**Product**
An octocopter drone (eight rotors) that sprays crops and orchards.

**Who needs it and why**
- Regional plant-protection services treat outbreaks where tractors can't go. They buy by tender, and accept on measured figures.
- Their field crews keep each aircraft for years and repair it with ordinary hand tools.

**Goals and targets**
- Tank for 74 L of liquid; 80 kg payload, so that a granule spreader can follow later
- Loaded hover: 0.12 h (about 7 minutes), drawing 31 kW, the figure that the charging trailers are planned on
- Spray flow: at least 12 L/min at 3 bar, so that one flight empties the tank
- Peak lift: at least 1.6 times the full take-off weight
- One dead rotor or one dead battery must still allow a controlled landing
- Landing at full load: 2 g, level
- Folding, battery change and filling without tools

**Size and mass**
- Ready for flight: at most 3.6 m across, rotors included
- Folded for a van: at most 1.4 × 1.4 m and 1.9 m high
- At most 110 kg with batteries, without payload

**Must fit**
- The services' chargers: 18-cell lithium, 68.4 V nominal
- Filling hoses with 50 mm spouts, from the front or the rear

**Environment**
- Outdoors, wet, up to 40 °C; spray chemicals, dust, and a hose-down after each day

**Volume**
- 200 aircraft a year

**Maker**
A drone builder with its own assembly hall. It buys from the usual suppliers of castings, composites, machined parts, mouldings, sheet metal, extrusions, rubber, tube work, electronics and surface treatment.

**Design reasoning**

**What the aircraft has to lift**

My mass budget is 80 kg with batteries. Adding up the pieces gives about 92 kg, so I size for that: 172 kg at take-off, or 172 × 9.81 / 8 = 211 N per rotor in hover. Landing at 2 g puts 172 × 9.81 × 2 / 4 = 844 N on each of four feet.

**Eight single arms or four double ones**

Four arms with a rotor above and below would fit 735 mm blades inside the 3.6 m circle. They have more disc area, but the lower rotors work in the upper ones' wash, which eats much of the gain. Each joint would also carry two rotors: 770 N at 0.71 m, or 547 N m. Eight flat arms carry 313 N m each and give eight places for nozzles.

The rotors stand on a radius of 1,165 mm with blades out to 435 mm. Neighbours are 892 mm apart, which leaves about 21 mm between discs, and the aircraft is 3.2 m across. Blades of 36 in would also fit the limit and save some power, but they lengthen every arm.

**Lift, torque and a dead rotor**

I expect a blade pair to give 210 N at 3,850 rpm for 8.2 N m, and 385 N at 5,150 rpm for 15.4 N m. The direct-drive motor is rated 10 N m, 18 N m at peak. At 100 rpm/V it gives about 0.095 N m per ampere, so it draws 86 A in hover and 161 A at peak, against a controller of 120 A and 200 A.

With one rotor dead, lift, tilt and yaw still balance. The four nearest rotors give 298 N each, the next two 124 N, and the opposite one 247 N. That asks 11.9 N m of the hardest-worked motors, above their rating but below their peak, so the pilot lands at once.

**Arms that fold up**

An arm reaches 887 mm from its hinge to the lamp's end, and the hinge is 680 mm above the ground. Folding down is impossible, so the arms fold up. Folded, the aircraft measures about 1.2 × 1.2 m and 1.66 m high.

The joint must hold 385 N × 0.812 m = 313 N m. An over-centre latch 30 mm below the pin would put 10 kN on one hook. I use a sleeve that screws over the joint and draws its cone onto the fork's nose, which also takes up play. The cone acts 47.5 mm from the pin, so it carries 6.6 kN on its underside. Each 10 × 7 mm hinge bush sees 3.1 kN, or 44 MPa against a rating of 80. Six turns by hand free the sleeve. With the arm upright, it screws down onto a flat and clamps the arm there.

Fork and tongue are 7075, turned and then milled. The arm is a carbon tube, 45 mm outside and 41 inside. Where it leaves the tongue it sees 385 × 0.675 = 260 N m, or 93 MPa.

**A frame of two plates**

The forks sit between two laser-cut 7075 plates, 52 mm apart. At the outer bolts the arm's moment is 332 N m, so each plate takes about 6 kN in its plane. Dowels in reamed holes pass that on. A vacuum-formed ASA hood covers the top, held by two knobs. Rubber lips seal it to the bottom plate.

**Liquid below, current above**

The tank hangs low, between the skids. Rotomoulding suits 200 a year and gives one closed HDPE shell of about 76 L. It runs out past the hood at front and rear, so each end has an 80 mm filler. The strainer basket is 62 mm wide inside at its foot and takes a 50 mm spout. Two square tubes on four M6 rods draw the tank up against rubber buffers. With four nuts, two hoses and six leads off, tank and pumps come out as one.

Two pumps of 8 L/min feed sixteen nozzles, two under each rotor, where the downwash carries the spray down. The hoses run outside, under the arms. Inside the tubes, a leak would reach the controllers.

**Two batteries, each meant to hover alone**

Loaded hover takes 31,000 / 68.4 = 453 A. Two bought 30 Ah packs share it. Each has a 500 A fuse and plug, so one can carry the hover while it holds 62 V. How long that lasts has to be worked out; if it's too short to land, packs, fuses and plugs must grow. They slide onto their plugs like drawers, and a sprung pin catches them. Copper busbars between the plates feed eight keyed sockets. Each arm's leads pass between its two hinge screws, so folding hardly moves them.

**Keeping the controllers cool**

Each controller passes 3.9 kW and may lose 100 W. The motor mount's sides offer about 0.02 m²; at 40 W/m²K they alone would rise over 100 K. So the piece below the controller is a finned extrusion, open to the downwash at top and bottom. Its fins have about 0.08 m², which gives some 3.1 W/K and a rise near 32 K before losses in the fins and joints. Open ends also let spray drain.

**Landing gear**

The skids are bent 6061 tube, 31.75 × 2.8 mm, on rubber feet. At the socket's mouth, 844 N at 305 mm gives 257 N m, plus 115 N m of twist. Together that is about 160 MPa, against a yield near 240.

**Processes at this volume**

Two hundred aircraft need 1,600 of most arm parts. That pays for moulds for the lamp cover and nozzle tee, and for extrusion dies. Single large parts stay with formed sheet, laser cutting and rotomoulding. Stators, magnet rings, blades, pumps, sensors, packs and controllers are bought.

**Building and servicing it**

1. Seals, buffers, spacers and the lower cover with its manifold go onto the bottom plate.
2. Forks, skids, battery hoops and busbars follow, then the top plate.
3. Arms are built up with motors and nozzles, hinged on and plugged in.
4. Avionics go on top; the tank with its pumps is raised on its rods.
5. Trays, hood, blades and packs come last.

An arm comes off with two hinge screws, its plugs and its hose.

**Check against the brief**

- 74 L: met, about 76 L. The tank has no baffles, so slosh must be flown, and the mould changed to add some if it upsets the aircraft.
- 80 kg payload: to be tested on a thrust stand. The spreader isn't designed yet.
- 0.12 h hover: to be tested. 4.1 kWh at 31 kW lasts 7.9 minutes to empty, so the target uses 91% of the charge. Sag and ageing can take the rest, so larger packs must be weighed against the 110 kg.
- 31 kW: to be tested; the shafts take 26.4 kW.
- 12 L/min at 3 bar: to be tested; the pumps are rated 16 together, but sixteen 025 nozzles take all of that at 3 bar. Size 02 would take 12.8 and leave a margin.
- Peak lift 1.6: to be tested. I expect 385 / 211 = 1.82, and 1.65 even at 110 kg.
- Dead rotor or battery: to be tested; the rotors' balance closes on paper, the lone pack's voltage is open.
- 2 g landing: to be tested by a drop; the tube has margin.
- No tools for folding, batteries and filling: met.
- Years of use, repaired with hand tools: hex keys change an arm; fatigue life isn't shown and must be worked out for forks and skids.
- 3.6 m: met, 3.2 m. Folded size: met, about 1.2 × 1.2 × 1.66 m.
- 110 kg: met, about 92 kg, though that is 12 over my own budget.
- 18-cell, 68.4 V charging: met in cells and voltage; the chargers' plug and end voltage must be asked of the services. 50 mm spouts at both ends: met.
- Wet, chemicals, dust, hose-down, 40 °C: to be tested. Air speed at the fins is the least certain figure.

Other weak spots: the fin gaps are 8.3 times as deep as wide, which is hard on the extrusion die. I estimate the nozzle bar's lowest swing near 95 Hz, close above the rotor's 86 Hz at peak, so it needs a shaker, and a stiffer drop post if it rings.

design.py (build123d, millimetres) builds the pieces and their assembly, and ends with product, the parts list, where each made piece names the folder of its shop programs. Its other words: bodies: what moves as one, the first standing still; joins: how the copies of a body hold; joints: a tree, each at 0 in the pose drawn; stops: copies that meet at the end of a range; cables: drawn only; order: each copy with the way it comes from, and how far; show: about six seconds of the product at work; carries: the load of its use; yearly: how many are made in a year; spec: the ratings, loads, sizes and flows of such a product; drives: what moves each axis; tools: tool points with their payload; balances: it walks, flies, swims or balances. Part 1 of 4:

FILE: design.py
"""Eight-rotor crop sprayer, 74 L. The nose points to +y; angles count from +x."""

import functools
import math
from collections import namedtuple

from build123d import *


UP = (Align.CENTER, Align.CENTER, Align.MIN)
DOWN = (Align.CENTER, Align.CENTER, Align.MAX)
CUT = Mode.SUBTRACT
ALONG_X, ALONG_Y = (0, 90, 0), (-90, 0, 0)  # turn a piece's +z to +x or +y

# ---- layout
ARM_Z = 680  # arm axes above the floor
ROTOR_R, HINGE_R = 1165, 353
ARMS = [22.5 + 45 * k for k in range(8)]
PROP_ANGLE = 90.2  # of each hub to its arm
BLADE_LAG = 4.4  # of each blade to its hub
NOZZLE_ANGLES = [0, 0, 0, -8, 0, 8, -8, -45]
FRAME_HALF = 26  # from the arm axes to each centre plate
PLATE_T, THIN_T = 3.04, 2.28
FRAME_OUT = FRAME_HALF + PLATE_T

# ---- threads and holes
G18 = 9.73  # ISO 228 G1/8 port
PITCH = {3: 0.5, 4: 0.7, 5: 0.8, 6: 1, 8: 1.25, G18: 0.907, 12: 1.5, 14: 1.5, 24: 1.5, 56: 2, 92: 3}
CLEAR = {3: 3.4, 4: 4.5, 5: 5.5, 6: 6.6}
Drilled = namedtuple("Drilled", "at along d depth tap", defaults=(0,))  # tap: depth of a thread of that d


def tap_drill(d):
    return round(d - PITCH[d], 1)


def drilled(holes):
    """The metal that these holes take out."""
    out = []
    for hole in holes:
        place = Plane(hole.at, z_dir=hole.along)
        if hole.tap:
            out.append(Solid.make_cylinder(hole.d / 2, min(hole.tap, hole.depth), place))
        if hole.depth > hole.tap:
            out.append(Solid.make_cylinder((tap_drill(hole.d) if hole.tap else hole.d) / 2, hole.depth, place))
    return out


def polar(radius, angle, across=0):
    """A point at a radius along the ray at that angle, and so far to its left."""
    c, s = math.cos(math.radians(angle)), math.sin(math.radians(angle))
    return radius * c - across * s, radius * s + across * c


def four(x, y):
    return [(x, y), (-x, y), (-x, -y), (x, -y)]


def turned_half(points):
    return [(-x, -y) for x, y in points]


def section(profile, axis="Z"):
    """The sketch of a turned piece from (diameter, place along the axis) points."""
    with BuildSketch(Plane.XZ, mode=Mode.PRIVATE) as sketch:
        Polygon(*[(d / 2, s) if axis == "Z" else (s, d / 2) for d, s in profile], align=None)
    return sketch.sketch


def lathed(profile, axis="Z"):
    """A piece that is nothing but its turned profile."""
    with BuildPart() as piece:
        revolve(section(profile, axis), Axis.Z if axis == "Z" else Axis.X)
    return piece.part


def ring(inside, outside, height):
    return lathed([(inside, 0), (outside, 0), (outside, height), (inside, height)])


def cut_sheet(plan, thickness, holes=()):
    with BuildPart() as piece:
        extrude(plan, amount=thickness, dir=(0, 0, 1))
        if holes:
            add(drilled(holes), mode=CUT)
    return piece.part


def bent_path(corners, radii):
    edges, here = [], Vector(corners[0])
    for a, b, c, radius in zip(corners, corners[1:], corners[2:], radii):
        into, out = (Vector(b) - Vector(a)).normalized(), (Vector(c) - Vector(b)).normalized()
        lead = radius * math.tan(math.radians(into.get_angle(out)) / 2)
        edges += [Edge.make_line(here, Vector(b) - into * lead), Edge.make_tangent_arc(Vector(b) - into * lead, into, Vector(b) + out * lead)]
        here = Vector(b) + out * lead
    return Wire(edges + [Edge.make_line(here, corners[-1])])


def bent_tube(corners, radii, diameter, wall, holes):
    path = bent_path(corners, radii)
    with BuildPart() as tube:
        with BuildSketch(Plane(path @ 0, z_dir=path % 0)):
            Circle(diameter / 2)
            Circle(diameter / 2 - wall, mode=CUT)
        sweep(path=path)
        add(drilled(holes), mode=CUT)
    return tube.part


# ---- canopy: heights from the arm axes
BODY_FLAT = 262  # half the octagon across its flats
STUB_END = 317
BAND_HALF = 39  # the silver bands over each arm
HOOD_STUB_HALF = 37
HOOD_END, HOOD_FOOT = STUB_END - 2, 1 - FRAME_OUT
HOOD_CORNER = 18
HOOD_WALL, COVER_WALL, BOND = 2, 2, 1.1
HOOD_DRAFT, HOOD_EDGE = 3, 5
CROWN = (112, 800)  # top and radius of the dome under the silver covers
DECK = (98, 900)  # the dark dome between them
RECESS = (92, 900)
LEDGE, CREASE = 10, 2.2  # width of the slope beside each cover, and of the break at its brow and foot
KNOB_X, KNOB_SEAT_Z = 244, 69
MAST_Y, MAST_SEAT_Z = 215, 78
WHIP_ANGLES, SWITCH_Y, SKIRT_Z = (225, 315), 11, 41
CAMERA_Z, CAMERA_SCREWS = 34, [(0, 20), (0, -20)]  # 90 over the front filler cap
BAND_RUN = 40  # the slopes run on past the ends of the stubs
X_SIDE = [(74, 0), (80, 72), (100, 144), (125, 201), polar(STUB_END, 67.5, -BAND_HALF)]
X_NOTCH = [(0, 180), (19, 185), (37, 201), (58, 243), polar(STUB_END, 67.5, BAND_HALF)]
X_SCOOP = [(0, 147), (18, 154), (36, 179), (61, 232), polar(STUB_END, 67.5, BAND_HALF - 2)]
SCOOP_FOOT = [(0, 185), (15, 189), (31, 204), (52, 244), polar(STUB_END, 67.5, BAND_HALF + LEDGE)]
U_OUTER = [(119, 0), (128, 42), (151, 77), (202, 124), polar(STUB_END, 22.5, BAND_HALF)]
U_INNER = [(187, 0), (192, 20), (207, 38), (256, 67), polar(STUB_END, 22.5, -BAND_HALF)]
RECESS_RIM = [(186, 242), (152, 209), (135, 171), (122, 143), (123, 131), (144, 112), (157, 113), (181, 132), (211, 151), (255, 177)]


def dome_z(dome, x, y, skin=0):
    top, radius = dome
    return top - radius + math.sqrt((radius + skin) ** 2 - x * x - y * y)


def dome_solid(dome, skin=0):
    """All under that dome, or under one that lies skin further out."""
    top, radius = dome
    with BuildPart(mode=Mode.PRIVATE) as ball:
        with Locations((0, 0, top - radius)):
            Sphere(radius + skin, rotation=(0, 90, 180))
        with Locations((0, 0, -80)):
            Box(820, 820, 300, align=UP, mode=Mode.INTERSECT)
    return ball.part


def both_ways(half, axis):
    """A curve that starts on an axis, continued by its mirror image."""
    return [((x, -y) if axis == "x" else (-x, y)) for x, y in half[:0:-1]] + list(half)


def run_on(half, angle):
    dx, dy = polar(BAND_RUN, angle)
    return half + [(half[-1][0] + dx, half[-1][1] + dy)]


def curve(points):
    """A spline whose pace follows the plan, so that it is the same seen from above at any height."""
    return Edge.make_spline([Vector(*p) for p in points], parameters=pace(points))


def pace(points):
    steps = [math.dist(a[:2], b[:2]) for a, b in zip(points, points[1:])]
    return [sum(steps[:k]) for k in range(len(points))]


def closed(curves):
    edges = [curve(c) if isinstance(c, list) else c for c in curves]
    return Wire([e for a, b in zip(edges, edges[1:] + edges[:1]) for e in (a, Edge.make_line(a @ 1, b @ 0))])


def ledge(brow, width):
    """The brow of a slope and its foot, which lies that far to the right."""
    line = curve(brow).geom_adaptor()
    ways = [Vector(line.DN(at, 1)).normalized() for at in pace(brow)]
    return brow, [(x + w.Y * width, y - w.X * width) for (x, y), w in zip(brow, ways)]


def on_dome(dome, point):
    """The dome's point over a point of the plan, and its normal there."""
    place = Vector(point.X, point.Y, dome_z(dome, point.X, point.Y))
    return place, (place - Vector(0, 0, dome[0] - dome[1])).normalized()


def slope(edges, upper, lower, skin):
    """A column whose sides slope from the upper dome to the lower one, with both creases broken. edges: (brow points, foot points)."""
    rings = [[] for _ in range(6)]
    for brows, feet in edges:
        stations, rows = pace(brows), []
        brow_line, foot_line = (Edge.make_spline([Vector(*p) for p in points], parameters=stations).geom_adaptor() for points in (brows, feet))
        steps = [a + (b - a) * k / 3 for a, b in zip(stations, stations[1:]) for k in range(3)] + stations[-1:]
        for at in steps:
            p, q, way = Vector(brow_line.Value(at)), Vector(foot_line.Value(at)), Vector(brow_line.DN(at, 1)).normalized()
            (a, up), (b, _) = on_dome(upper, p), on_dome(lower, q)
            along, down, across = way - Vector(0, 0, way.dot(up) / up.Z), (b - a).normalized() * CREASE, (q - p).normalized() * CREASE
            (brow, first), (foot, last) = on_dome(upper, p - across), on_dome(lower, q + across)
            line = [brow, a + down, b - down, foot]
            normals = [first, *[(d - c).cross(along).normalized() for c, d in zip(line, line[1:])], last]
            line = [point + (m + n) * skin / (1 + m.dot(n)) for point, m, n in zip(line, normals, normals[1:])]
            high, low = line[0] + (line[0] - line[1]) * 0.4, line[3] + (line[3] - line[2]) * 0.4
            rows.append([Vector(low.X, low.Y, -60), low, line[2], line[1], high, Vector(high.X, high.Y, 160)])
        for ring, level in zip(rings, zip(*rows)):
            ring.append(Edge.make_spline(list(level), parameters=steps))
    return Solid.make_loft([closed(ring) for ring in rings], ruled=True)


def scoop():
    return tuple(both_ways(run_on(half, 67.5), "y")[::-1] for half in (X_SCOOP, SCOOP_FOOT))


def x_plinth(skin):
    half = [ledge(both_ways(run_on(X_SIDE, 67.5), "x"), LEDGE), scoop()]
    return slope(half + [(turned_half(brow), turned_half(foot)) for brow, foot in half], CROWN, DECK, skin)


def u_plinth(skin):
    outer, inner = both_ways(run_on(U_OUTER, 22.5), "x")[::-1], both_ways(run_on(U_INNER, 22.5), "x")
    return slope([ledge(outer, LEDGE), ledge(inner, LEDGE - 2)], CROWN, DECK, skin)


def star(flat, stub_half, stub_end, corner, tip):
    """The body's plan: an octagon with a stub at each corner."""
    neck = (flat - stub_half * math.sin(math.radians(22.5))) / math.cos(math.radians(22.5))
    points = [polar(r, a, side) for a in ARMS for r, side in ((neck, -stub_half), (stub_end, -stub_half), (stub_end, stub_half), (neck, stub_half))]
    with BuildSketch(mode=Mode.PRIVATE) as plan:
        Polygon(*points, align=None)
        fillet([v for v in plan.vertices() if math.hypot(v.X, v.Y) > stub_end], tip)
        fillet([v for v in plan.vertices() if math.hypot(v.X, v.Y) < math.hypot(neck, stub_half) + 0.01], corner)
    return plan.sketch.face()


def capped(dome, skin, foot):
    """The drafted skirt under one dome, with its rounded edge."""
    grow = skin - (foot + FRAME_OUT) * math.tan(math.radians(HOOD_DRAFT))
    with BuildPart(mode=Mode.PRIVATE) as cap:
        plan = Pos(0, 0, foot) * star(BODY_FLAT + grow, HOOD_STUB_HALF + grow, STUB_END + 22 + grow, HOOD_CORNER - grow, 20 + grow)
        extrude(plan, amount=CROWN[0] + 5 - foot, taper=HOOD_DRAFT)
        add(dome_solid(dome, skin), mode=Mode.INTERSECT)
        fillet(cap.faces().filter_by(GeomType.SPHERE).edges(), HOOD_EDGE + skin)
    return cap.part


@functools.cache
def hood_body(skin):
    """The hood as a solid, skin outside its outer face; its skirt runs on and its stubs are still closed."""
    foot = -FRAME_OUT - 12 + skin
    recess = slope([ledge(RECESS_RIM[::-1], 6)], DECK, RECESS, skin)
    recesses = [r.rotate(Axis.Z, a) for r in (recess, recess.mirror(Plane.YZ)) for a in (0, 180)]
    plinths = [x_plinth(skin), u_plinth(skin), u_plinth(skin).rotate(Axis.Z, 180)]
    crown = capped(CROWN, skin, foot)
    with BuildPart(mode=Mode.PRIVATE) as body:
        add(capped(DECK, skin, foot))
        add(recesses, mode=CUT)
        add(capped(RECESS, skin, foot))
        add([crown & plinth for plinth in plinths])
        for x, y, z, r in ((KNOB_X, 0, KNOB_SEAT_Z, 9), (-KNOB_X, 0, KNOB_SEAT_Z, 9), (0, MAST_Y, MAST_SEAT_Z, 14)):
            with BuildPart() as seat:  # flat seats
                with Locations((x, y, z + skin)):
                    Cone(r + 3 + skin * 0.78, r + skin * 0.78, 12, align=DOWN)
                fillet(seat.edges().group_by(Axis.Z)[-1], 3 + skin)
    return body.part


def skirt_place(angle, across=0, z=SKIRT_Z):
    """A place on the skirt's outer face, its z pointing out and its x down."""
    radius = BODY_FLAT - (z + FRAME_OUT) * math.tan(math.radians(HOOD_DRAFT))
    return Rot(0, 0, angle) * Pos(radius, across, z) * Rot(0, 90 - HOOD_DRAFT, 0)


SKIRT_PLACES = [skirt_place(a) for a in WHIP_ANGLES] + [skirt_place(0, SWITCH_Y)]
CAMERA_PLACE = skirt_place(90, z=CAMERA_Z)
SKIRT_HOLES = [*[(place, 6.5) for place in SKIRT_PLACES], (CAMERA_PLACE, 8), *[(CAMERA_PLACE * Pos(*p), CLEAR[3]) for p in CAMERA_SCREWS]]
HOOD_HOLES = ([Drilled((x, 0, KNOB_SEAT_Z), (0, 0, -1), CLEAR[5], 4) for x in (KNOB_X, -KNOB_X)] + [Drilled((0, MAST_Y, MAST_SEAT_Z), (0, 0, -1), 12.5, 4)]
              + [Drilled(tuple(p.position), tuple(-Plane(p).z_dir), d, 4) for p, d in SKIRT_HOLES])


def make_hood():
    with BuildPart() as hood:
        add(hood_body(0))
        add(hood_body(-HOOD_WALL), mode=CUT)
        with BuildSketch(Plane.XY.offset(HOOD_FOOT)):
            RegularPolygon(HOOD_END, 8, major_radius=False)
        extrude(amount=200, mode=Mode.INTERSECT)
        add(drilled(HOOD_HOLES), mode=CUT)
    return hood.part


def x_outline():
    side, notch = both_ways(X_SIDE, "x"), both_ways(X_NOTCH, "y")[::-1]
    return closed([side, notch, turned_half(side), turned_half(notch)])


def u_outline():
    return closed([both_ways(U_OUTER, "x")[::-1], both_ways(U_INNER, "x")])


def x_cover_body(skin):
    """The crown with its two scoops."""
    blank = Box(400, 650, 300, mode=Mode.PRIVATE)
    hollow = (slope([scoop()], CROWN, DECK, skin) & blank) - dome_solid(DECK, skin)
    return (dome_solid(CROWN, skin) & blank) - hollow - hollow.rotate(Axis.Z, 180)


def make_x_cover():
    with BuildPart() as cover:
        add(x_cover_body(BOND + COVER_WALL))
        add(x_cover_body(BOND), mode=CUT)
        extrude(Face(x_outline()), amount=200, dir=(0, 0, 1), mode=Mode.INTERSECT)
    return cover.part


def make_u_cover():
    with BuildPart() as cover:
        add(dome_solid(CROWN, BOND + COVER_WALL))
        add(dome_solid(CROWN, BOND), mode=CUT)
        extrude(Face(u_outline()), amount=200, dir=(0, 0, 1), mode=Mode.INTERSECT)
    return cover.part


TAPE = (90, 19)
TAPE_PLACES = [(a, 260, 0) for a in ARMS] + [(a, r, 90) for a in (0, 180) for r in (45, 153)]  # angle, radius, turn


def make_cover_tape():
    """A strip of the foam tape that bonds the covers to the hood."""
    with BuildPart() as tape:
        add(Pos(0, 0, -CROWN[0]) * dome_solid(CROWN, BOND + 0.1))
        Box(*TAPE, 20, mode=Mode.INTERSECT)
        add(Pos(0, 0, -CROWN[0]) * dome_solid(CROWN, -0.1), mode=CUT)
    return tape.part


def on_crown(angle, radius, turn):
    top, curve = CROWN
    return Pos(0, 0, top - curve) * Rot(0, 0, angle) * Rot(0, math.degrees(math.asin(radius / curve)), 0) * Pos(0, 0, curve) * Rot(0, 0, turn)


BELLY_FLAT, BELLY_DEEP, BELLY_PAN = 152, 12, (128, 116)  # lower cover
SPACER_R = 141
INNER_SPACERS = [polar(SPACER_R, a) for a in (45, 90, 135, 225, 270, 315)]
MANIFOLD_SCREWS = [polar(17, a) for a in (0, 120, 240)]
DRAIN_X, VENT_D = 70, 5
LIMITER_BORE, LIMITER_D, LIMITER_HEAD = 5.3, 8, (14, 1)  # headed sleeves through the cover, so that its screws clamp plate and spacers metal to metal
BELLY_HOLES = ([Drilled((x, y, HOOD_WALL), (0, 0, -1), LIMITER_D + 1.5, 4) for x, y in INNER_SPACERS]
               + [Drilled((x, y, BELLY_DEEP), (0, 0, -1), CLEAR[4], 4) for x, y in MANIFOLD_SCREWS] + [Drilled((DRAIN_X, 0, BELLY_DEEP), (0, 0, -1), VENT_D, 4)])


def belly_body(skin):
    """The lower cover, upside down, as a solid."""
    with BuildPart(mode=Mode.PRIVATE) as body:
        with Locations((0, 0, HOOD_WALL + skin)):
            Box(2 * BELLY_FLAT + 20, 2 * BELLY_FLAT + 20, 10, align=DOWN)
        for flat, z in zip(BELLY_PAN, (HOOD_WALL, BELLY_DEEP)):
            with BuildSketch(Plane.XY.offset(z + skin)) as rim:
                RegularPolygon(flat + skin * 0.36, 8, major_radius=False, rotation=22.5)
                fillet(rim.vertices(), 30 + flat - BELLY_PAN[1])
        loft(ruled=True)
    return body.part


def make_lower_cover():
    with BuildPart() as cover:
        add(belly_body(0))
        add(belly_body(-HOOD_WALL), mode=CUT)
        with BuildSketch():
            RegularPolygon(BELLY_FLAT, 8, major_radius=False, rotation=22.5)
        extrude(amount=50, mode=Mode.INTERSECT)
        add(drilled(BELLY_HOLES), mode=CUT)
    return cover.part


# ---- tank: heights from its two ledges, which lie on the beams
TANK_Z = 268
TANK_WALL = 4
TANK_PLAN = [(262, 158), (176, 252)]
TANK_TOP, SPINE_TOP = 307, 320  # 76 L under the top, which leaves air over 74 L
SPINE_HALF, SPINE_END = 60, 392
LEDGE_Y = 150
BILGE_RISE, SPINE_FOOT = 45, 142
SUMP = (400, 200, 110, 70, 52)  # length and width at the ledges and at the floor, depth
FILLER_Y, FILLER_D, FILLER_BORE, FILLER_TOP = 339, 92, 80, 352
FILLER_HOLE, FILLER_FLANGE, FILLER_THREAD_L = 86, (98, 4), 20
OUTLET_D = 25
TANK_HOLES = [Drilled((0, 0, -SUMP[4]), (0, 0, 1), OUTLET_D, TANK_WALL + 3)]
# The hangers draw four cups on the tank's top up against rubber buffers under the frame, which hold it sideways
BUFFERS, BUFFER, BUFFER_SEAT, BUFFER_SQUEEZE = four(152, 152), (38, 32, 20), 5.6, 2
CUP_FLOOR = ARM_Z - FRAME_OUT - BUFFER[2] + BUFFER_SQUEEZE - TANK_Z
CUP_TOP, CUP_INSIDE, CUP_OUTSIDE = CUP_FLOOR + 12, (32.4, 36), (96, 84)  # diameters below and above


def quartered(points):
    half = points + [(-x, y) for x, y in points[::-1]]
    return half + turned_half(half)


@functools.cache
def tank_body(skin):
    """The tank as a solid, skin outside its outer face."""
    with BuildPart(mode=Mode.PRIVATE) as main:
        with BuildSketch(Plane.XY.offset(-10)) as plan:
            Polygon(*quartered(TANK_PLAN), align=None)
            fillet(plan.vertices(), 45)
            if skin:
                offset(amount=skin)
        extrude(amount=TANK_TOP + 10 + skin)
        with BuildSketch(Plane.YZ) as bilge:
            far = 2 * TANK_PLAN[1][1] - LEDGE_Y
            Polygon((-far, 400), (-far, 2 * BILGE_RISE), (-LEDGE_Y, 0), (LEDGE_Y, 0), (far, 2 * BILGE_RISE), (far, 400), align=None)
            fillet(bilge.vertices().group_by(Axis.Y)[0], 40)
            if skin:
                offset(amount=skin)
        extrude(amount=300, both=True, mode=Mode.INTERSECT)
        walls = [f for f in main.faces() if abs(f.normal_at().Z) < 0.01]
        rims = [e for f in walls for e in f.edges() if abs((e % 0.5).Z) < 0.9]
        fillet(rims, 26 + skin)
    with BuildPart(mode=Mode.PRIVATE) as spine:
        with BuildSketch(Plane.YZ):
            Polygon(*[(s * y, z) for s in (1, -1) for y, z in ((200, SPINE_FOOT - 40), (SPINE_END, SPINE_FOOT + 70), (SPINE_END, SPINE_TOP))[::s]], align=None)
            if skin:
                offset(amount=skin, kind=Kind.INTERSECTION)
        extrude(amount=SPINE_HALF + skin, both=True)
        fillet(spine.edges(), 8 + skin)
    with BuildPart(mode=Mode.PRIVATE) as sump:
        with BuildSketch(Plane.XZ):
            Trapezoid(SUMP[0] + 2 * (SUMP[0] - SUMP[2]) / SUMP[4] * 5, SUMP[4] + 10, math.degrees(math.atan2(2 * SUMP[4], SUMP[0] - SUMP[2])), rotation=180, align=(Align.CENTER, Align.MIN))
            if skin:
                offset(amount=skin, kind=Kind.INTERSECTION)
        extrude(amount=200, both=True)
        with BuildSketch(Plane.YZ):
            Trapezoid(SUMP[1] + 2 * (SUMP[1] - SUMP[3]) / SUMP[4] * 5, SUMP[4] + 10, math.degrees(math.atan2(2 * SUMP[4], SUMP[1] - SUMP[3])), rotation=180, align=(Align.CENTER, Align.MIN))
            if skin:
                offset(amount=skin, kind=Kind.INTERSECTION)
        extrude(amount=300, both=True, mode=Mode.INTERSECT)
    with BuildPart(mode=Mode.PRIVATE) as cup:
        foot, floor, top = TANK_TOP - 12, CUP_FLOOR + skin, CUP_TOP + skin
        with BuildSketch(Plane.XZ) as wall:
            Polygon((0, foot), (CUP_OUTSIDE[0] / 2 + skin, foot), (CUP_OUTSIDE[1] / 2 + skin, top), (CUP_INSIDE[1] / 2 - skin, top), (CUP_INSIDE[0] / 2 - skin, floor), (0, floor), align=None)
            fillet(wall.vertices().group_by(Axis.Y)[-1], 6 + skin)
            fillet(wall.vertices().sort_by_distance((CUP_INSIDE[0] / 2 - skin, floor, 0))[0], 2 - skin)
        revolve(axis=Axis.Z)
    with BuildPart(mode=Mode.PRIVATE) as tank:
        add(main.part)
        for piece, places in ((spine, [(0, 0, 0)]), (sump, [(0, 0, 10)]), (cup, [(x, y, 0) for x, y in BUFFERS])):
            before = tank.part
            with Locations(*places):
                add(piece.part)
            fillet(new_edges(before, *[Pos(p) * piece.part for p in places], combined=tank.part), 3 - skin)
    return tank.part


def make_tank():
    with BuildPart() as tank:
        add(tank_body(0))
        add(tank_body(-TANK_WALL), mode=CUT)
        with Locations(*[(0, y, SPINE_TOP) for y in (FILLER_Y, -FILLER_Y)]):
            Cylinder(FILLER_HOLE / 2, 2 * TANK_WALL + 1, mode=CUT)
        add(drilled(TANK_HOLES), mode=CUT)
    return tank.part


NECK_TOP = FILLER_TOP - SPINE_TOP
NECK_SPIGOT = [(FILLER_HOLE - 1.3, -TANK_WALL), (FILLER_HOLE - 0.3, 0.5 - TANK_WALL), (FILLER_HOLE - 0.3, 0), (FILLER_FLANGE[0], 0), FILLER_FLANGE]
SCREEN_SEAT = (83, 1.5)  # the screen's rim lies below the face that the gasket seals on
NECK_INSIDE = [(SCREEN_SEAT[0], NECK_TOP), (SCREEN_SEAT[0], NECK_TOP - SCREEN_SEAT[1]), (FILLER_BORE, NECK_TOP - SCREEN_SEAT[1])]
NECK_THREAD = [(FILLER_D - 4, NECK_TOP), (FILLER_D, NECK_TOP - 2), (FILLER_D, FILLER_FLANGE[1])]


def make_filler_neck():
    """Spin-welded into the tank."""
    return lathed([(FILLER_BORE, -TANK_WALL), *NECK_SPIGOT, *NECK_THREAD[::-1], *NECK_INSIDE])


CAP_D, CAP_H, CAP_WALL, CAP_LOBES, CAP_RING_L, CAP_RELIEF = 120, 27, 2.5, 12, 18, (FILLER_D + 0.4, -1.2, -6.2)
GASKET_T, GASKET_SQUEEZE = 2, 0.4
GASKET_D = tap_drill(FILLER_D) + 0.3  # it is pressed in behind the cap's thread, 1 tight in its seat, and comes off with the cap


def lobed(diameter):
    """The cap's rim: twelve shallow lobes."""
    step = 360 / CAP_LOBES
    with BuildSketch(mode=Mode.PRIVATE) as rim:
        with BuildLine():
            Spline(*[polar(diameter / 2 - 1.8 * (k % 2), k * step / 2) for k in range(2 * CAP_LOBES)], periodic=True)
        make_face()
    return rim.sketch


def cap_room():
    with BuildPart(mode=Mode.PRIVATE) as room:
        loft([Pos(0, 0, z) * lobed(CAP_D - 2 * CAP_WALL - less) for z, less in ((CAP_WALL - CAP_H, 0), (-1, 1.4), (0, 3.4))], ruled=True)
    return room.part


def cap_blank():
    """z = 0 is the face that bears on the gasket."""
    core = tap_drill(FILLER_D)
    with BuildPart(mode=Mode.PRIVATE) as cap:
        loft([Pos(0, 0, z) * lobed(CAP_D - less) for z, less in ((CAP_WALL - CAP_H, 0), (CAP_WALL, 1.5))], ruled=True)
        chamfer(cap.edges().group_by(Axis.Z)[-1], 1.5)
        add(cap_room(), mode=CUT)
        revolve(section([(core - 0.7, 0), (core - 0.3, -CAP_RING_L), (core + 7.6, -CAP_RING_L), (core + 8, -1), (core + 10, 0)]))  # ring for the thread
        Cylinder(VENT_D / 2, 3 * CAP_WALL, mode=CUT)
    return cap.part


def make_tank_cap():
    with BuildPart() as cap:
        add(cap_blank())
        d, near, far = CAP_RELIEF
        revolve(section([(0, near), (d, near), (d, far), (FILLER_D, far), (FILLER_D, -CAP_RING_L), (0, -CAP_RING_L)]), mode=CUT)
    return cap.part


def duckbill(wall):
    """A valve that passes only toward its beak, at -z: air into the tank, water out of the frame."""
    return lathed([(3.5, wall + 0.6), (VENT_D + 1.2, wall + 0.6), (VENT_D + 1.2, wall), (VENT_D, wall), (VENT_D, 0), (9, 0), (9, -1.2), (6, -1.2), (3, -9), (1.6, -9), (3.5, -1.2)])


def make_tank_buffer():
    wide, narrow, high = BUFFER
    return lathed([(6.4, 0), (wide, 0), (narrow + 0.5, 1.7 - high), (narrow - 3, -high), (13, -high), (13, -BUFFER_SEAT), (6.4, -BUFFER_SEAT)])


def gasket_plan():
    with BuildSketch() as plan:
        Circle(GASKET_D / 2)
        Circle(FILLER_BORE / 2 - 4, mode=CUT)
    return plan.sketch


def make_cap_gasket():
    return cut_sheet(gasket_plan(), GASKET_T)


def make_fill_screen():
    """Mesh basket that hangs in a filler."""
    rim, deep = SCREEN_SEAT
    return lathed([(0, -60), (64, -60), (FILLER_BORE - 3, -deep), (rim - 0.6, -deep), (rim - 0.6, -GASKET_SQUEEZE), (FILLER_BORE - 8, -GASKET_SQUEEZE), (62, -59), (0, -59)])


# ---- blade: along +x from the rotor's axis, about its middle plane
# A pair lifts 210 N at 3850 rpm for 8.2 N m, and 385 N at 5150 rpm for 15.4 N m, when each root carries 4 kN
PIVOT_R, PIVOT_D = 40, 10
ROOT_HALF, ROOT_T = 12, 8
CONING = 3  # the blade is laid up at the slope that lift and spin give it
BLADE_R = 435
BLADE_LAND, CAMBER = 0.8, 0.2
CHORD_STATIONS = [0, 0.12, 0.3, 0.5, 0.7, 0.88, 1]
# radius, leading edge, trailing edge, pitch angle, thickness, thickness of the edges
BLADE_ROWS = [(50, -12, 12, 0, ROOT_T, 7), (76, -12, 21, 0, 7, 3), (143, -13, 45, 18, 5.6, BLADE_LAND),
              (240, -13, 34, 14, 4.6, BLADE_LAND), (340, -12.5, 23.3, 10.5, 3.4, BLADE_LAND), (BLADE_R, -12, 13, 8, 2.2, BLADE_LAND)]


def mean_line(row):
    """Points of a section, from the leading edge to the trailing one."""
    x, y0, y1, pitch = row[:4]
    fall, camber = (y1 - y0) * math.tan(math.radians(pitch)), CAMBER * (y1 - y0) if pitch else 0
    start = 0.5 * fall + (x - BLADE_ROWS[0][0]) * math.tan(math.radians(CONING))
    return [Vector(x, y0 + (y1 - y0) * f, start - fall * f + camber * f * (1 - f)) for f in CHORD_STATIONS]


def aerofoil(row):
    pitch, thick, land = row[3:]
    back = [f ** 0.62 if pitch else f for f in CHORD_STATIONS]
    halves = [Vector(0, 0, land / 2 + 2 * (thick - land) * g * (1 - g)) for g in back]
    return closed([Edge.make_spline([p + h * side for p, h in zip(mean_line(row), halves)][::side], parameters=CHORD_STATIONS) for side in (1, -1)])


def make_blade_cw():
    with BuildPart() as blade:
        add(Solid.make_loft([aerofoil(row) for row in BLADE_ROWS], ruled=True))
        with BuildSketch():
            with Locations((PIVOT_R, 0)):
                Circle(ROOT_HALF)
                Rectangle(BLADE_ROWS[0][0] - PIVOT_R, 2 * ROOT_HALF, align=(Align.MIN, Align.CENTER))
                Circle(PIVOT_D / 2 + 0.04, mode=CUT)
        extrude(amount=ROOT_T / 2, both=True)
    return blade.part


def make_blade_ccw():
    with BuildPart() as blade:
        add(mirror(make_blade_cw(), about=Plane.XZ, mode=Mode.PRIVATE))
    return blade.part


# ---- folding joint: x along the arm from the hinge pin
TUBE_D, TUBE_BORE = 45, 41
NECK_D, NOSE_D, COLLAR_D, WAIST_D, FORK_BORE = 51, 55, 62, 37, 29
FORK_START, COLLAR_L, COLLARS, FORK_BOLT_Y, INNER_COLLAR_W = -140, 14, (-133, -51), 12, 38
NECK_GROOVES, GROOVE_W, GROOVE_D = (-23, -13), 2, 48
NOSE_START, CONE_START, NOSE_END = 16, 41, 54
CONE_END_D = 51.4
SLOT_W, SLOT_FLOOR, SLOT_CORNER = 32.2, -15, 5
PARK_Z, PARK_HALF = 20.5, 35.5  # run down onto this flat, the sleeve clamps the folded arm upright
PIN_D, BUSH_D, BUSH_L, DOWEL_D, DOWEL_L, PRESS = 10, 12, 7, 8, 12, 0.03
TONGUE_W, CHANNEL_W, CHANNEL_TOP, ROOF_START, TAIL_R, TAIL_CORNER = 32, 14, 11, 14, 14, 4
# A shoulder screw in each lug is the hinge, and the leads pass between the two. Their disc springs give 3.6 N m of friction: a raised arm stays on a 9 degree slope
PIN_SEAT, PIN_L, PIN_THREAD_L, PIN_HEAD = TONGUE_W / 2 - 2, 12, 6.5, (16, 4)
CHEEK_Y, CHEEK_FLAT, CHEEK_FLAT_R = SLOT_W / 2 + BUSH_L, 21, 4.763
FRICTION_T, HINGE_SPRING = 2, (10.2, 20, 0.8, 1.35)  # bore, outside, thickness, free height; 0.45 is pressed out of it
KEY_D, KEY_L, KEY_X = 4, 6, 100  # this dowel clocks the bonded tube, and so the rotor's axis
ARM_LEADS, LEAD_SEAL_L = [(6.3, -4.2, -2.5), (6.3, 4.2, -2.5), (3.5, 0, 5.5)], 10  # diameter, y and z of plus, minus and signal
BARREL_START, SOCKET_START, THREAD_START, TONGUE_END = 59, 66, 122, 137
TONGUE_BORE, TONGUE_BORE_END, SOCKET_D = 22, 47, TUBE_D + 0.2
SLEEVE_THREAD = 56
SLEEVE_START, SLEEVE_END, SLEEVE_FLATS, SLEEVE_CONE, SLEEVE_TIP_D = 15, 195, 66, 16, 60
SLEEVE_TRAVEL, SLEEVE_GRIP, SLEEVE_RAW_BORE = 45, 12, 49
SLEEVE_GUIDE_D, SLEEVE_RELIEF_D = NECK_D + 0.1, SLEEVE_THREAD + 6
SLEEVE_HOLLOW, MOUTH_HOLLOW = (141, 179), (22, 37)  # between the tongue's thread and the ring's, and between rim and cone
SLEEVE_STEP, SLEEVE_THREAD_START = THREAD_START - SLEEVE_TRAVEL, TONGUE_END - SLEEVE_GRIP
RING_L, RING_THREAD_L, RING_BORE = 7, 12, TUBE_D + 0.4
WIPER_X, WIPER_GROOVE_D, WIPER_GROOVE_W = -5, 48.4, 2.65
SEAL_T, SEAL_SQUEEZE, SEAL_MOUTH = 6, 1.1, 20
FORK_SHOULDER = COLLARS[1] + COLLAR_L / 2
FORK_OUTSIDE = [(COLLAR_D - 1, FORK_START), (COLLAR_D, FORK_START + 0.5), (COLLAR_D, FORK_START + COLLAR_L), (WAIST_D, FORK_START + COLLAR_L), (WAIST_D, FORK_SHOULDER - COLLAR_L),
                (COLLAR_D, FORK_SHOULDER - COLLAR_L), (COLLAR_D, FORK_SHOULDER), (NECK_D, FORK_SHOULDER), (NECK_D, NOSE_START - 4), (NOSE_D, NOSE_START), (NOSE_D, CONE_START),
                (CONE_END_D, NOSE_END)]
FORK_HOLES = [Drilled((x, y, s * FRAME_HALF), (0, 0, -s), 6, 13, 10.5) for s in (1, -1) for x in COLLARS for y in (FORK_BOLT_Y, -FORK_BOLT_Y)]
DOWEL_HOLES = [Drilled((COLLARS[0], 0, s * FRAME_HALF), (0, 0, -s), DOWEL_D - PRESS, 9.5) for s in (1, -1)]  # the dowels pass 6 kN into each plate
TONGUE_OUTSIDE = [(NECK_D, -TAIL_R), (NECK_D, THREAD_START), (SLEEVE_THREAD - 2.6, THREAD_START), (SLEEVE_THREAD, THREAD_START + 1.3), (SLEEVE_THREAD, TONGUE_END - 1.3),
                  (SLEEVE_THREAD - 2.6, TONGUE_END)]
TONGUE_INSIDE = [(SOCKET_D + 1, TONGUE_END), (SOCKET_D, TONGUE_END - 0.5), (SOCKET_D, SOCKET_START), (TONGUE_BORE, SOCKET_START), (TONGUE_BORE, TONGUE_BORE_END)]
PIN_SEATS = [Drilled((0, s * TONGUE_W / 2, 0), (0, -s, 0), PIN_D + 0.02, TONGUE_W / 2 - PIN_SEAT) for s in (1, -1)]
PIN_TAPS = [Drilled((0, s * PIN_SEAT, 0), (0, -s, 0), 8, PIN_SEAT - CHANNEL_W / 2, PIN_SEAT - CHANNEL_W / 2) for s in (1, -1)]
KEY_HOLE = Drilled((KEY_X, NECK_D / 2, 0), (0, -1, 0), KEY_D - PRESS, 4)
CONE_SLOPE = (NOSE_D - CONE_END_D) / (NOSE_END - CONE_START)
SLEEVE_MOUTH = [(NOSE_D + 1.4, SLEEVE_START), (NOSE_D + 0.4, SLEEVE_START + 0.5), (NOSE_D + 0.4, CONE_START - 0.4 / CONE_SLOPE),
                (SLEEVE_GUIDE_D, CONE_START + (NOSE_D - SLEEVE_GUIDE_D) / CONE_SLOPE), (SLEEVE_GUIDE_D, SLEEVE_STEP)]
SLEEVE_REAR = [(SLEEVE_RELIEF_D, SLEEVE_STEP), (SLEEVE_RELIEF_D, SLEEVE_THREAD_START), (SLEEVE_THREAD, SLEEVE_THREAD_START), (SLEEVE_THREAD, SLEEVE_HOLLOW[0]),
               *[(SLEEVE_RELIEF_D, x) for x in SLEEVE_HOLLOW], (SLEEVE_THREAD, SLEEVE_HOLLOW[1]), (SLEEVE_THREAD, SLEEVE_END)]
RING_OUTSIDE = [(SLEEVE_THREAD - 2.6, -RING_THREAD_L), (SLEEVE_THREAD, 1.3 - RING_THREAD_L), (SLEEVE_THREAD, -3.15), (SLEEVE_THREAD - 2.8, -3.15), (SLEEVE_THREAD - 2.8, 0),
                (58, 0), (58, 1), (49, RING_L)]


def make_root_fork():
    with BuildPart() as fork:
        revolve(section([(0, FORK_START), *FORK_OUTSIDE, (0, NOSE_END)], "X"), Axis.X)
        for x in NECK_GROOVES:
            revolve(section([(GROOVE_D, x), (NOSE_D, x), (NOSE_D, x + GROOVE_W), (GROOVE_D, x + GROOVE_W)], "X"), Axis.X, mode=CUT)
        with Locations(*[(x, 0, s * (FRAME_HALF + 5)) for x in COLLARS for s in (1, -1)]):
            Box(COLLAR_L, COLLAR_D, 10, mode=CUT)  # flats for the centre plates
        with Locations(*[(COLLARS[0], s * (INNER_COLLAR_W / 2 + 10), 0) for s in (1, -1)]):
            Box(COLLAR_L, 20, COLLAR_D, mode=CUT)
        with BuildSketch():
            with Locations(*[(0, s * (CHEEK_Y + CHEEK_FLAT_R)) for s in (1, -1)]):
                SlotCenterToCenter(CHEEK_FLAT, 2 * CHEEK_FLAT_R)
        extrude(amount=NOSE_D / 2, both=True, mode=CUT)  # flats for the friction washers
        with Locations((0, 0, PARK_Z)):
            Box(2 * PARK_HALF, COLLAR_D, 10, align=UP, mode=CUT)
        with BuildSketch(Plane.XY.offset(SLOT_FLOOR)):
            with Locations((-NECK_D / 2, 0)):
                RectangleRounded(100, SLOT_W, SLOT_CORNER, align=(Align.MIN, Align.CENTER))
        extrude(amount=50, mode=CUT)  # its floor stops the open arm, its end the folded one
        add(drilled(FORK_HOLES + DOWEL_HOLES + [Drilled((FORK_START, 0, 0), (1, 0, 0), FORK_BORE, -FORK_START - NECK_D / 2 + 4), Drilled((0, -30, 0), (0, 1, 0), BUSH_D, 60)]), mode=CUT)
    return fork.part


def tongue_side():
    """The tongue seen along its pin."""
    with BuildSketch(mode=Mode.PRIVATE) as side:
        with BuildLine():
            Polyline((0, TAIL_R), (0, 30), (BARREL_START, 30), (BARREL_START, SLOT_FLOOR), (8, SLOT_FLOOR), (0, -TAIL_R))
            ThreePointArc((0, -TAIL_R), (-TAIL_R, 0), (0, TAIL_R))
        make_face()
        fillet(side.vertices().sort_by_distance((0, TAIL_R, 0))[0], TAIL_CORNER)
    return side.sketch


def make_hinge_tongue():
    with BuildPart() as tongue:
        extrude(Plane.XZ * tongue_side(), amount=TONGUE_W / 2, both=True)
        with Locations((BARREL_START, 0, 0)):
            Box(TONGUE_END, 60, 60, align=(Align.MIN, Align.CENTER, Align.CENTER))
        revolve(section([(0, -TAIL_R - 1), (NECK_D, -TAIL_R - 1), *TONGUE_OUTSIDE[1:], *TONGUE_INSIDE, (0, TONGUE_BORE_END)], "X"), Axis.X, mode=Mode.INTERSECT)
        with BuildSketch(Plane.XY.offset(CHANNEL_TOP)):
            with Locations((BARREL_START - 1, 0)):
                SlotOverall(100, CHANNEL_W, align=(Align.MAX, Align.CENTER))
        extrude(amount=-40, mode=CUT)  # channel for the leads
        with BuildSketch():
            with Locations((ROOF_START, 0)):
                SlotOverall(100, CHANNEL_W, align=(Align.MAX, Align.CENTER))
        extrude(amount=30, mode=CUT)  # open above, so that they fold on a radius of 22 and meet no edge
        add(drilled(PIN_SEATS + PIN_TAPS + [KEY_HOLE]), mode=CUT)
    return tongue.part


def make_lock_sleeve():
    with BuildPart() as sleeve:
        with BuildSketch(Plane.YZ.offset(SLEEVE_START)):
            RegularPolygon(SLEEVE_FLATS / 2, 12, major_radius=False, rotation=15)
        extrude(amount=SLEEVE_END - SLEEVE_START)
        outside = [(SLEEVE_TIP_D, SLEEVE_END), (69, SLEEVE_END - SLEEVE_CONE), (69, SLEEVE_START + 2), (65, SLEEVE_START)]
        revolve(section(SLEEVE_MOUTH + SLEEVE_REAR + outside, "X"), Axis.X, mode=Mode.INTERSECT)
        add(drilled([Drilled((MOUTH_HOLLOW[0], 0, 0), (1, 0, 0), SLEEVE_RELIEF_D, MOUTH_HOLLOW[1] - MOUTH_HOLLOW[0])]), mode=CUT)
    return sleeve.part


def make_sleeve_ring():
    near, far = WIPER_X - WIPER_GROOVE_W / 2, WIPER_X + WIPER_GROOVE_W / 2
    return lathed(RING_OUTSIDE + [(RING_BORE, RING_L), (RING_BORE, far), (WIPER_GROOVE_D, far), (WIPER_GROOVE_D, near), (RING_BORE, near), (RING_BORE, -RING_THREAD_L)], "X")


def seal_plan():
    """Stands on the bottom plate, astride the fork's neck, and closes a stub of the hood."""
    top, foot = dome_z(CROWN, HOOD_END, 20, -HOOD_WALL), -FRAME_HALF - SEAL_SQUEEZE
    half = lambda z: HOOD_STUB_HALF - HOOD_WALL - (z + FRAME_OUT) * math.tan(math.radians(HOOD_DRAFT))
    with BuildSketch() as plan:
        Polygon((-half(foot), foot), (half(foot), foot), (half(top), top), (-half(top), top), align=None)
        fillet(plan.vertices().group_by(Axis.Y)[-1], 4)
        Circle(NECK_D / 2 - SEAL_SQUEEZE, mode=CUT)
        Rectangle(SEAL_MOUTH, NECK_D, align=(Align.CENTER, Align.MAX), mode=CUT)
    return plan.sketch


def make_arm_seal():
    return cut_sheet(seal_plan(), SEAL_T)


def make_lead_seal():
    """Shuts the fork's bore round the three leads."""
    with BuildPart() as seal:
        add(drilled([Drilled((0, 0, 0), (-1, 0, 0), FORK_BORE + 2, LEAD_SEAL_L)]))
        add(drilled([Drilled((0, y, z), (-1, 0, 0), d, LEAD_SEAL_L) for d, y, z in ARM_LEADS]), mode=CUT)
    return seal.part


# ---- motor mount: origin where the rotor's axis crosses the arm's
REACH = ROTOR_R - HINGE_R
MOUNT_IN, MOUNT_OUT, MOUNT_W, MOUNT_TOP, MOUNT_BOTTOM, MOUNT_CORNER = -92, 50, 62, 27, -26, 10
TUBE_STOP, PASSAGE_D = -26, 36
CLAMP_BORE = TUBE_D + 0.1  # H7, a slip fit on a carbon tube of 45 +-0.1
KEEL_END, KEEL_W, KEEL_BOTTOM, SLIT_W, SLIT_END = -42, 26, -38, 4, -44
JAW_W, JAW_Z, JAW_END_R = 44, -14, 9.525  # the jaws are thinned, so that the clamp screws close them
FLANK_W, FLANK_TOP, FLANK_END = 52, 23, -52  # the socket is narrower under its top
BAY_IN, BAY_OUT, BAY_W, BAY_TOP, BAY_CORNER = -24, 38, 54, 20, 7
PILOT_D, PILOT_L = 40, 2
FOOT_SCREWS = [polar(25, a) for a in (45, 135, 225, 315)]
PHASE_X, PHASE_D = 29, 12
POD_SCREWS = [(x, y) for x in (-31, 44) for y in (22, -22)]
CLAMP_SCREWS, CLAMP_Z, TWIST_X = (-81, -59), -32, -46
LAMP_Z, LAMP_SCREW_Z, LAMP_LEAD_D, LAMP_LEAD = 1, 19, 4, (11, 7)
MOUNT_TOP_HOLES = [Drilled((x, y, MOUNT_TOP), (0, 0, -1), d, MOUNT_TOP - BAY_TOP + 1) for x, y, d in [(*p, CLEAR[5]) for p in FOOT_SCREWS] + [(PHASE_X, 0, PHASE_D + 0.2)]]
MOUNT_POD_HOLES = [Drilled((x, y, MOUNT_BOTTOM), (0, 0, 1), 4, 13, 10.5) for x, y in POD_SCREWS]
MOUNT_SIDE_HOLES = ([Drilled((x, KEEL_W / 2, CLAMP_Z), (0, -1, 0), CLEAR[5], KEEL_W / 2) for x in CLAMP_SCREWS]
                    + [Drilled((x, -KEEL_W / 2, CLAMP_Z), (0, 1, 0), 5, KEEL_W / 2, KEEL_W / 2) for x in CLAMP_SCREWS]
                    + [Drilled((TWIST_X, MOUNT_W / 2, 0), (0, -1, 0), 5, 13, 13), Drilled((MOUNT_OUT, LAMP_LEAD[0], LAMP_Z + LAMP_LEAD[1]), (-1, 0, 0), LAMP_LEAD_D, 14)]
                    + [Drilled((MOUNT_OUT, 0, LAMP_Z + z), (-1, 0, 0), 3, 9.5, 7.5) for z in (LAMP_SCREW_Z, -LAMP_SCREW_Z)])
TUBE_L = REACH + TUBE_STOP - SOCKET_START


def rounded_box(x0, x1, width, radius):
    with BuildSketch(mode=Mode.PRIVATE) as plan:
        with Locations(((x0 + x1) / 2, 0)):
            RectangleRounded(x1 - x0, width, radius)
    return plan.sketch

def make_arm_tube():
    """Cut to length and drilled in one jig for the dowel and the anti-twist screw."""
    with BuildPart() as tube:
        revolve(section([(TUBE_BORE, 0), (TUBE_D, 0), (TUBE_D, TUBE_L), (TUBE_BORE, TUBE_L)], "X"), Axis.X)
        add(drilled([Drilled((x - SOCKET_START, TUBE_D / 2, 0), (0, -1, 0), d, 4) for x, d in ((KEY_X, KEY_D), (REACH + TWIST_X, 5.2))]), mode=CUT)
    return tube.part


def make_motor_mount():
    with BuildPart() as mount:
        extrude(Pos(0, 0, KEEL_BOTTOM) * rounded_box(MOUNT_IN, MOUNT_OUT, MOUNT_W, MOUNT_CORNER), amount=MOUNT_TOP - KEEL_BOTTOM)
        with BuildSketch(Plane.XY.offset(MOUNT_BOTTOM)):
            Rectangle(300, 100)
            add(rounded_box(MOUNT_IN - 20, KEEL_END, KEEL_W, 4), mode=CUT)
        extrude(amount=-20, mode=CUT)  # leaves the clamp's keel
        for end, width, top in ((KEEL_END, JAW_W, JAW_Z), (FLANK_END, FLANK_W, FLANK_TOP)):
            with BuildSketch(Plane.XY.offset(top)):
                with Locations(*[(end, s * (width / 2 + JAW_END_R)) for s in (1, -1)]):
                    SlotOverall(80, 2 * JAW_END_R, align=(Align.MAX, Align.CENTER))
            extrude(amount=MOUNT_BOTTOM - top, mode=CUT)
        extrude(Pos(0, 0, BAY_TOP) * rounded_box(BAY_IN, BAY_OUT, BAY_W, BAY_CORNER), amount=-60, mode=CUT)  # bay for the speed controller
        add(drilled([Drilled((MOUNT_IN, 0, 0), (1, 0, 0), CLAMP_BORE, TUBE_STOP - MOUNT_IN), Drilled((MOUNT_IN, 0, 0), (1, 0, 0), PASSAGE_D, BAY_IN - MOUNT_IN + 2),
                     Drilled((0, 0, MOUNT_TOP), (0, 0, -1), PILOT_D, MOUNT_TOP - BAY_TOP + 1)]), mode=CUT)
        with BuildSketch(Plane.XY.offset(KEEL_BOTTOM)):
            with Locations((SLIT_END, 0)):
                SlotOverall(60, SLIT_W, align=(Align.MAX, Align.CENTER))
        extrude(amount=-KEEL_BOTTOM - TUBE_D / 2 + 1, mode=CUT)
        add(drilled(MOUNT_TOP_HOLES + MOUNT_POD_HOLES + MOUNT_SIDE_HOLES), mode=CUT)
    return mount.part


# ---- lamp at the mount's end: z points out along the arm
LAMP_W, LAMP_H, LAMP_L, LAMP_WALL, LAMP_FLANGE = 38, 28, 23, 2, (40, 47)
BOARD_T = 1.6
LAMP_RIBS, LAMP_SOCKET = (-9, 0, 9), (-7, -6)


def lamp_plate():
    with BuildSketch(mode=Mode.PRIVATE) as plan:
        RectangleRounded(LAMP_FLANGE[1], LAMP_FLANGE[0], 6)
        with Locations((LAMP_SCREW_Z, 0), (-LAMP_SCREW_Z, 0)):
            Circle(CLEAR[3] / 2, mode=CUT)
    return plan.sketch


def lamp_body(skin):
    with BuildPart(mode=Mode.PRIVATE) as body:
        with BuildSketch():
            RectangleRounded(LAMP_H + 2 * skin, LAMP_W + 2 * skin, 8 + skin)
        extrude(amount=LAMP_L + skin, taper=5)
        fillet(body.edges().group_by(Axis.Z)[-1], 4 + skin)
    return body.part


def make_lamp_cover():
    with BuildPart() as cover:
        extrude(lamp_plate(), amount=LAMP_WALL)
        add(lamp_body(0))
        fillet([e for e in cover.edges(Select.NEW) if abs((e @ 0.5).Z - LAMP_WALL) < 0.01], 0.6)
        with BuildSketch(Plane.XY.offset(LAMP_WALL)):
            with Locations(*[(0, y) for y in LAMP_RIBS]):
                Rectangle(LAMP_H + 2, 2.2)
        extrude(amount=LAMP_L - 6, taper=1.5)
        add(lamp_body(-LAMP_WALL), mode=CUT)
    return cover.part


def make_lamp_board():
    with BuildPart() as board:
        extrude(lamp_plate(), amount=BOARD_T)
        with Locations((-LAMP_LEAD[1], LAMP_LEAD[0])):
            Cylinder(LAMP_LEAD_D / 2, 10, mode=CUT)
    return board.part


# ---- motor: z from the mount's top face
MOTOR_D = 116
BEARING = (15, 35, 11)  # 6202, sealed, with C3 play because both rings are pressed
BEARING_RACE, SEAT_D, JOURNAL_D = 21.4, BEARING[1] - 0.02, BEARING[0] + 0.01  # N7 and k5
TOWER_D, TOWER_TOP, BOSS_D, BOSS_H, SKIRT_T = 42, 44, 76, 10, 3
STATOR_D, STACK, SLOTS, POLES, AIR_GAP = 102, (16, 44), 36, 42, 0.6
MAGNET_RING, BELL_SPIGOT_D, BELL_SPIGOT_L = (14, 49), 110, 4
BELL_FIT_D = BELL_SPIGOT_D + 0.1  # the magnet ring is pressed onto the unbroken spigot, with retaining compound
BELL_TOP, BELL_T, BELL_BOSS_D, BELL_BOSS_Z = 58, 3, 46, TOWER_TOP + 1
FAN_SLOTS, FAN_SLOT_W, FAN_EYE_D = 16, 15.875, 92  # vanes under the bell's top draw 15 L/s up through the stator and throw it out at the rim
FAN_SLOT_H, FAN_SLOT_ENDS = 6.35, (49, 58)  # each window passes over the spigot; the centres of its round ends, from the eye and from the rim
SHAFT_HEAD, SHAFT_END = (20, 3), 0.5 - PILOT_L  # the shaft ends inside the lower bearing, so that its screw clamps the stack
STATOR_KEY = Drilled((-26, 0, 0), (0, 0, 1), KEY_D - PRESS, BOSS_H)  # a dowel takes the stator's torque
HUB_SCREW_R = 17
BASE_OUTSIDE = [(PILOT_D - 1, -PILOT_L), (PILOT_D - 0.06, 0.5 - PILOT_L), (PILOT_D - 0.06, 0), (MOTOR_D - 3, 0), (MOTOR_D - 2, 0.5), (MOTOR_D - 2, SKIRT_T), (BOSS_D, SKIRT_T), (BOSS_D, BOSS_H),
                (TOWER_D, BOSS_H), (TOWER_D, TOWER_TOP - 0.5), (TOWER_D - 1, TOWER_TOP)]
BASE_INSIDE = [(SEAT_D + 1, TOWER_TOP), (SEAT_D, TOWER_TOP - 0.5), (SEAT_D, TOWER_TOP - BEARING[2]), (30, TOWER_TOP - BEARING[2]), (30, BEARING[2] - PILOT_L),
               (SEAT_D, BEARING[2] - PILOT_L), (SEAT_D, 0.5 - PILOT_L), (SEAT_D + 1, -PILOT_L)]
BASE_HOLES = ([Drilled((x, y, 0), (0, 0, 1), 5, BOSS_H, BOSS_H) for x, y in FOOT_SCREWS] + [Drilled((PHASE_X, 0, 0), (0, 0, 1), PHASE_D, BOSS_H)]
              + [Drilled((*polar(47.5, a), 0), (0, 0, 1), 13, SKIRT_T) for a in range(15, 360, 30)])
BELL_OUTSIDE = [(BELL_SPIGOT_D - 1, MAGNET_RING[1] - BELL_SPIGOT_L), (BELL_FIT_D, MAGNET_RING[1] - BELL_SPIGOT_L + 0.5), (BELL_FIT_D, MAGNET_RING[1]), (MOTOR_D, MAGNET_RING[1]),
                (MOTOR_D, BELL_TOP - 1.5), (MOTOR_D - 3, BELL_TOP)]
BELL_RECESS = (104, MAGNET_RING[1] + 0.5)  # over the windings
BELL_HOLES = [Drilled((x, 0, BELL_TOP), (0, 0, -1), 5, BELL_TOP - BELL_BOSS_Z, BELL_TOP - BELL_BOSS_Z) for x in (HUB_SCREW_R, -HUB_SCREW_R)]
SHAFT_OUTSIDE = [(BEARING[0] - 1, SHAFT_END), (JOURNAL_D, SHAFT_END + 0.5), (JOURNAL_D, BELL_BOSS_Z + 0.5), (BEARING[0] + 0.04, BELL_BOSS_Z + 1), (BEARING[0] + 0.04, BELL_TOP - 0.45), (BEARING[0] + 0.94, BELL_TOP),
                 (SHAFT_HEAD[0] - 0.05, BELL_TOP), (SHAFT_HEAD[0] - 0.05, BELL_TOP + SHAFT_HEAD[1] - 0.5), (SHAFT_HEAD[0] - 1, BELL_TOP + SHAFT_HEAD[1])]
SHAFT_HOLE, SHAFT_BORE = Drilled((0, 0, SHAFT_END), (0, 0, 1), 6, 16, 13), Drilled((0, 0, BELL_TOP + SHAFT_HEAD[1]), (0, 0, -1), 8, 40)


def make_motor_base():
    with BuildPart() as base:
        revolve(section(BASE_OUTSIDE + BASE_INSIDE))
        add(drilled(BASE_HOLES + [STATOR_KEY]), mode=CUT)
    return base.part


def make_stator():
    with BuildPart() as stator:
        revolve(section([(TOWER_D + 0.06, BOSS_H), (46, BOSS_H), (46, 24), (62, 24), (62, STACK[0]), (72, STACK[0]), (74, STACK[0] - 4), (94, STACK[0] - 4), (96, STACK[0]), (STATOR_D, STACK[0]),
                         (STATOR_D, STACK[1]), (96, STACK[1]), (94, STACK[1] + 4), (74, STACK[1] + 4), (72, STACK[1]), (62, STACK[1]), (62, 32), (46, 32), (46, STACK[1] - 1), (TOWER_D + 0.06, STACK[1] - 1)]))
        with BuildSketch():
            with PolarLocations(46, SLOTS, 5):
                Rectangle(22, 1.4)
            with PolarLocations(27, 8, 22.5):
                Circle(3.5)  # vents in the web
        extrude(amount=60, mode=CUT)
        with BuildSketch(Plane.XY.offset(BOSS_H)):
            with Locations(STATOR_KEY.at):
                Rectangle(9, 10)
                Circle(KEY_D / 2 + 0.03, mode=CUT)
        extrude(amount=STACK[0] - BOSS_H)
    return stator.part


def make_magnet_ring():
    low, high = MAGNET_RING
    with BuildPart() as magnets:
        revolve(section([(BELL_SPIGOT_D, low), (MOTOR_D, low), (MOTOR_D, high), (BELL_SPIGOT_D, high)]))
        with BuildSketch(Plane.XY.offset(STACK[0])):
            with PolarLocations(STATOR_D / 2 + AIR_GAP + 2, POLES):
                Rectangle(4, 6.4)
        extrude(amount=STACK[1] - STACK[0])
    return magnets.part


def make_motor_bell():
    (rim, vanes), roof, (inner, outer) = BELL_RECESS, BELL_TOP - BELL_T, FAN_SLOT_ENDS
    with BuildPart() as bell:
        revolve(section(BELL_OUTSIDE + [(BEARING[0] + 1, BELL_TOP), (BEARING[0], BELL_TOP - 0.5), (BEARING[0], BELL_BOSS_Z), (BELL_BOSS_D, BELL_BOSS_Z), (BELL_BOSS_D, roof),
                                        (FAN_EYE_D, roof), (FAN_EYE_D, vanes), (rim, vanes), (rim, BELL_BOSS_Z)]))
        with BuildSketch(Plane.XY.offset(roof)):
            with PolarLocations(inner, FAN_SLOTS):
                Rectangle(FAN_SLOT_W / 2, FAN_SLOT_W, align=(Align.MAX, Align.CENTER))
                Circle(FAN_SLOT_W / 2)
            with PolarLocations(outer, FAN_SLOTS):
                Circle(FAN_SLOT_W / 2)
        extrude(amount=-FAN_SLOT_H, mode=CUT)
        add(drilled(BELL_HOLES), mode=CUT)
    return bell.part


def make_motor_shaft():
    with BuildPart() as shaft:
        revolve(section([(0, SHAFT_END), *SHAFT_OUTSIDE, (0, BELL_TOP + SHAFT_HEAD[1])]))
        add(drilled([SHAFT_HOLE, SHAFT_BORE]), mode=CUT)
    return shaft.part


# ---- hub: z from the bell's top face
HUB_L, HUB_W, HUB_STRAIGHT, HUB_TIP = 144, 26, 48, 5
LEAF_T, HUB_GAP, HUB_CAP_T, HUB_BLOCK, HUB_BLOCK_CORNER = 10.5, 10.8, 4.2, 27, 3
HUB_TOP = LEAF_T + HUB_GAP
HUB_SLOT, HUB_EYE = (22, 10.5, 2), 8
SLIP_T, BLADE_SPRING = 1, (10.2, 20, 0.5, 1.15)  # bore, outside, thickness, free height; 0.35 is pressed out of it
BLADE_Z = LEAF_T + SLIP_T + ROOT_T / 2
PIVOT_L, PIVOT_SEAT = 15, 2.2  # a bush stands in the hub and takes washers, blade, spring and cap
PIVOT_FOOT = LEAF_T - PIVOT_SEAT
HUB_SEATS = [Drilled((x, 0, LEAF_T), (0, 0, -1), PIVOT_D - PRESS, PIVOT_SEAT) for x in (PIVOT_R, -PIVOT_R)]
HUB_HOLES = ([Drilled((x, 0, HUB_TOP), (0, 0, -1), CLEAR[5], HUB_TOP) for x in (HUB_SCREW_R, -HUB_SCREW_R)]
             + [Drilled((x, 0, PIVOT_FOOT), (0, 0, -1), 6, PIVOT_FOOT, PIVOT_FOOT) for x in (PIVOT_R, -PIVOT_R)])
HUB_CAP_SEATS = [Drilled((x, 0, 0), (0, 0, 1), PIVOT_D + 0.04, PIVOT_FOOT + PIVOT_L - HUB_TOP) for x in (PIVOT_R, -PIVOT_R)]
HUB_CAP_HOLES = [Drilled((s * x, 0, HUB_CAP_T), (0, 0, -1), d, HUB_CAP_T) for x, d in ((HUB_SCREW_R, CLEAR[5]), (PIVOT_R, CLEAR[6])) for s in (1, -1)] + [Drilled((0, 0, HUB_CAP_T), (0, 0, -1), HUB_EYE, HUB_CAP_T)]
PIVOT_OUTSIDE = [(PIVOT_D - 0.6, 0), (PIVOT_D, 0.3), (PIVOT_D, PIVOT_L - 0.3), (PIVOT_D - 0.6, PIVOT_L)]


def hub_plan():
    with BuildSketch(mode=Mode.PRIVATE) as plan:
        with BuildLine():
            side = Line((0, HUB_W / 2), (HUB_STRAIGHT, HUB_W / 2))
            TangentArc(side @ 1, (HUB_L / 2 + 2, HUB_TIP - 1), tangent=(1, 0))
            mirror(about=Plane.YZ)
            mirror(about=Plane.XZ)
            for x in (HUB_L / 2 + 2, -HUB_L / 2 - 2):
                Line((x, HUB_TIP - 1), (x, 1 - HUB_TIP))
        make_face()
        Rectangle(HUB_L, 2 * HUB_W, mode=Mode.INTERSECT)
        fillet([v for v in plan.vertices() if abs(v.X) > HUB_L / 2 - 0.1], HUB_TIP)
    return plan.sketch


def make_hub():
    with BuildPart() as hub:
        extrude(hub_plan(), amount=LEAF_T, dir=(0, 0, 1))
        extrude(rounded_box(-HUB_BLOCK, HUB_BLOCK, HUB_W, HUB_BLOCK_CORNER), amount=HUB_TOP)
        Cylinder(SHAFT_HEAD[0] / 2, SHAFT_HEAD[1] + 0.5, align=UP, mode=CUT)  # centres on the shaft's head
        add(drilled(HUB_SEATS + HUB_HOLES), mode=CUT)
    return hub.part


def make_hub_cap():
    with BuildPart() as cap:
        extrude(hub_plan(), amount=HUB_CAP_T, dir=(0, 0, 1))
        with BuildSketch(Plane.XY.offset(HUB_CAP_T)):
            with Locations((HUB_SCREW_R, 0), (-HUB_SCREW_R, 0)):
                SlotOverall(*HUB_SLOT[:2])
        extrude(amount=-HUB_SLOT[2], mode=CUT)
        add(drilled(HUB_CAP_SEATS + HUB_CAP_HOLES), mode=CUT)
    return cap.part


def make_pivot_bush():
    return lathed(PIVOT_OUTSIDE + [(CLEAR[6], PIVOT_L), (CLEAR[6], 0)])


# ---- speed controller, pod and nozzles under the mount
ESC_IN, ESC_PLATE_T, ESC_H = -38, 4, 14
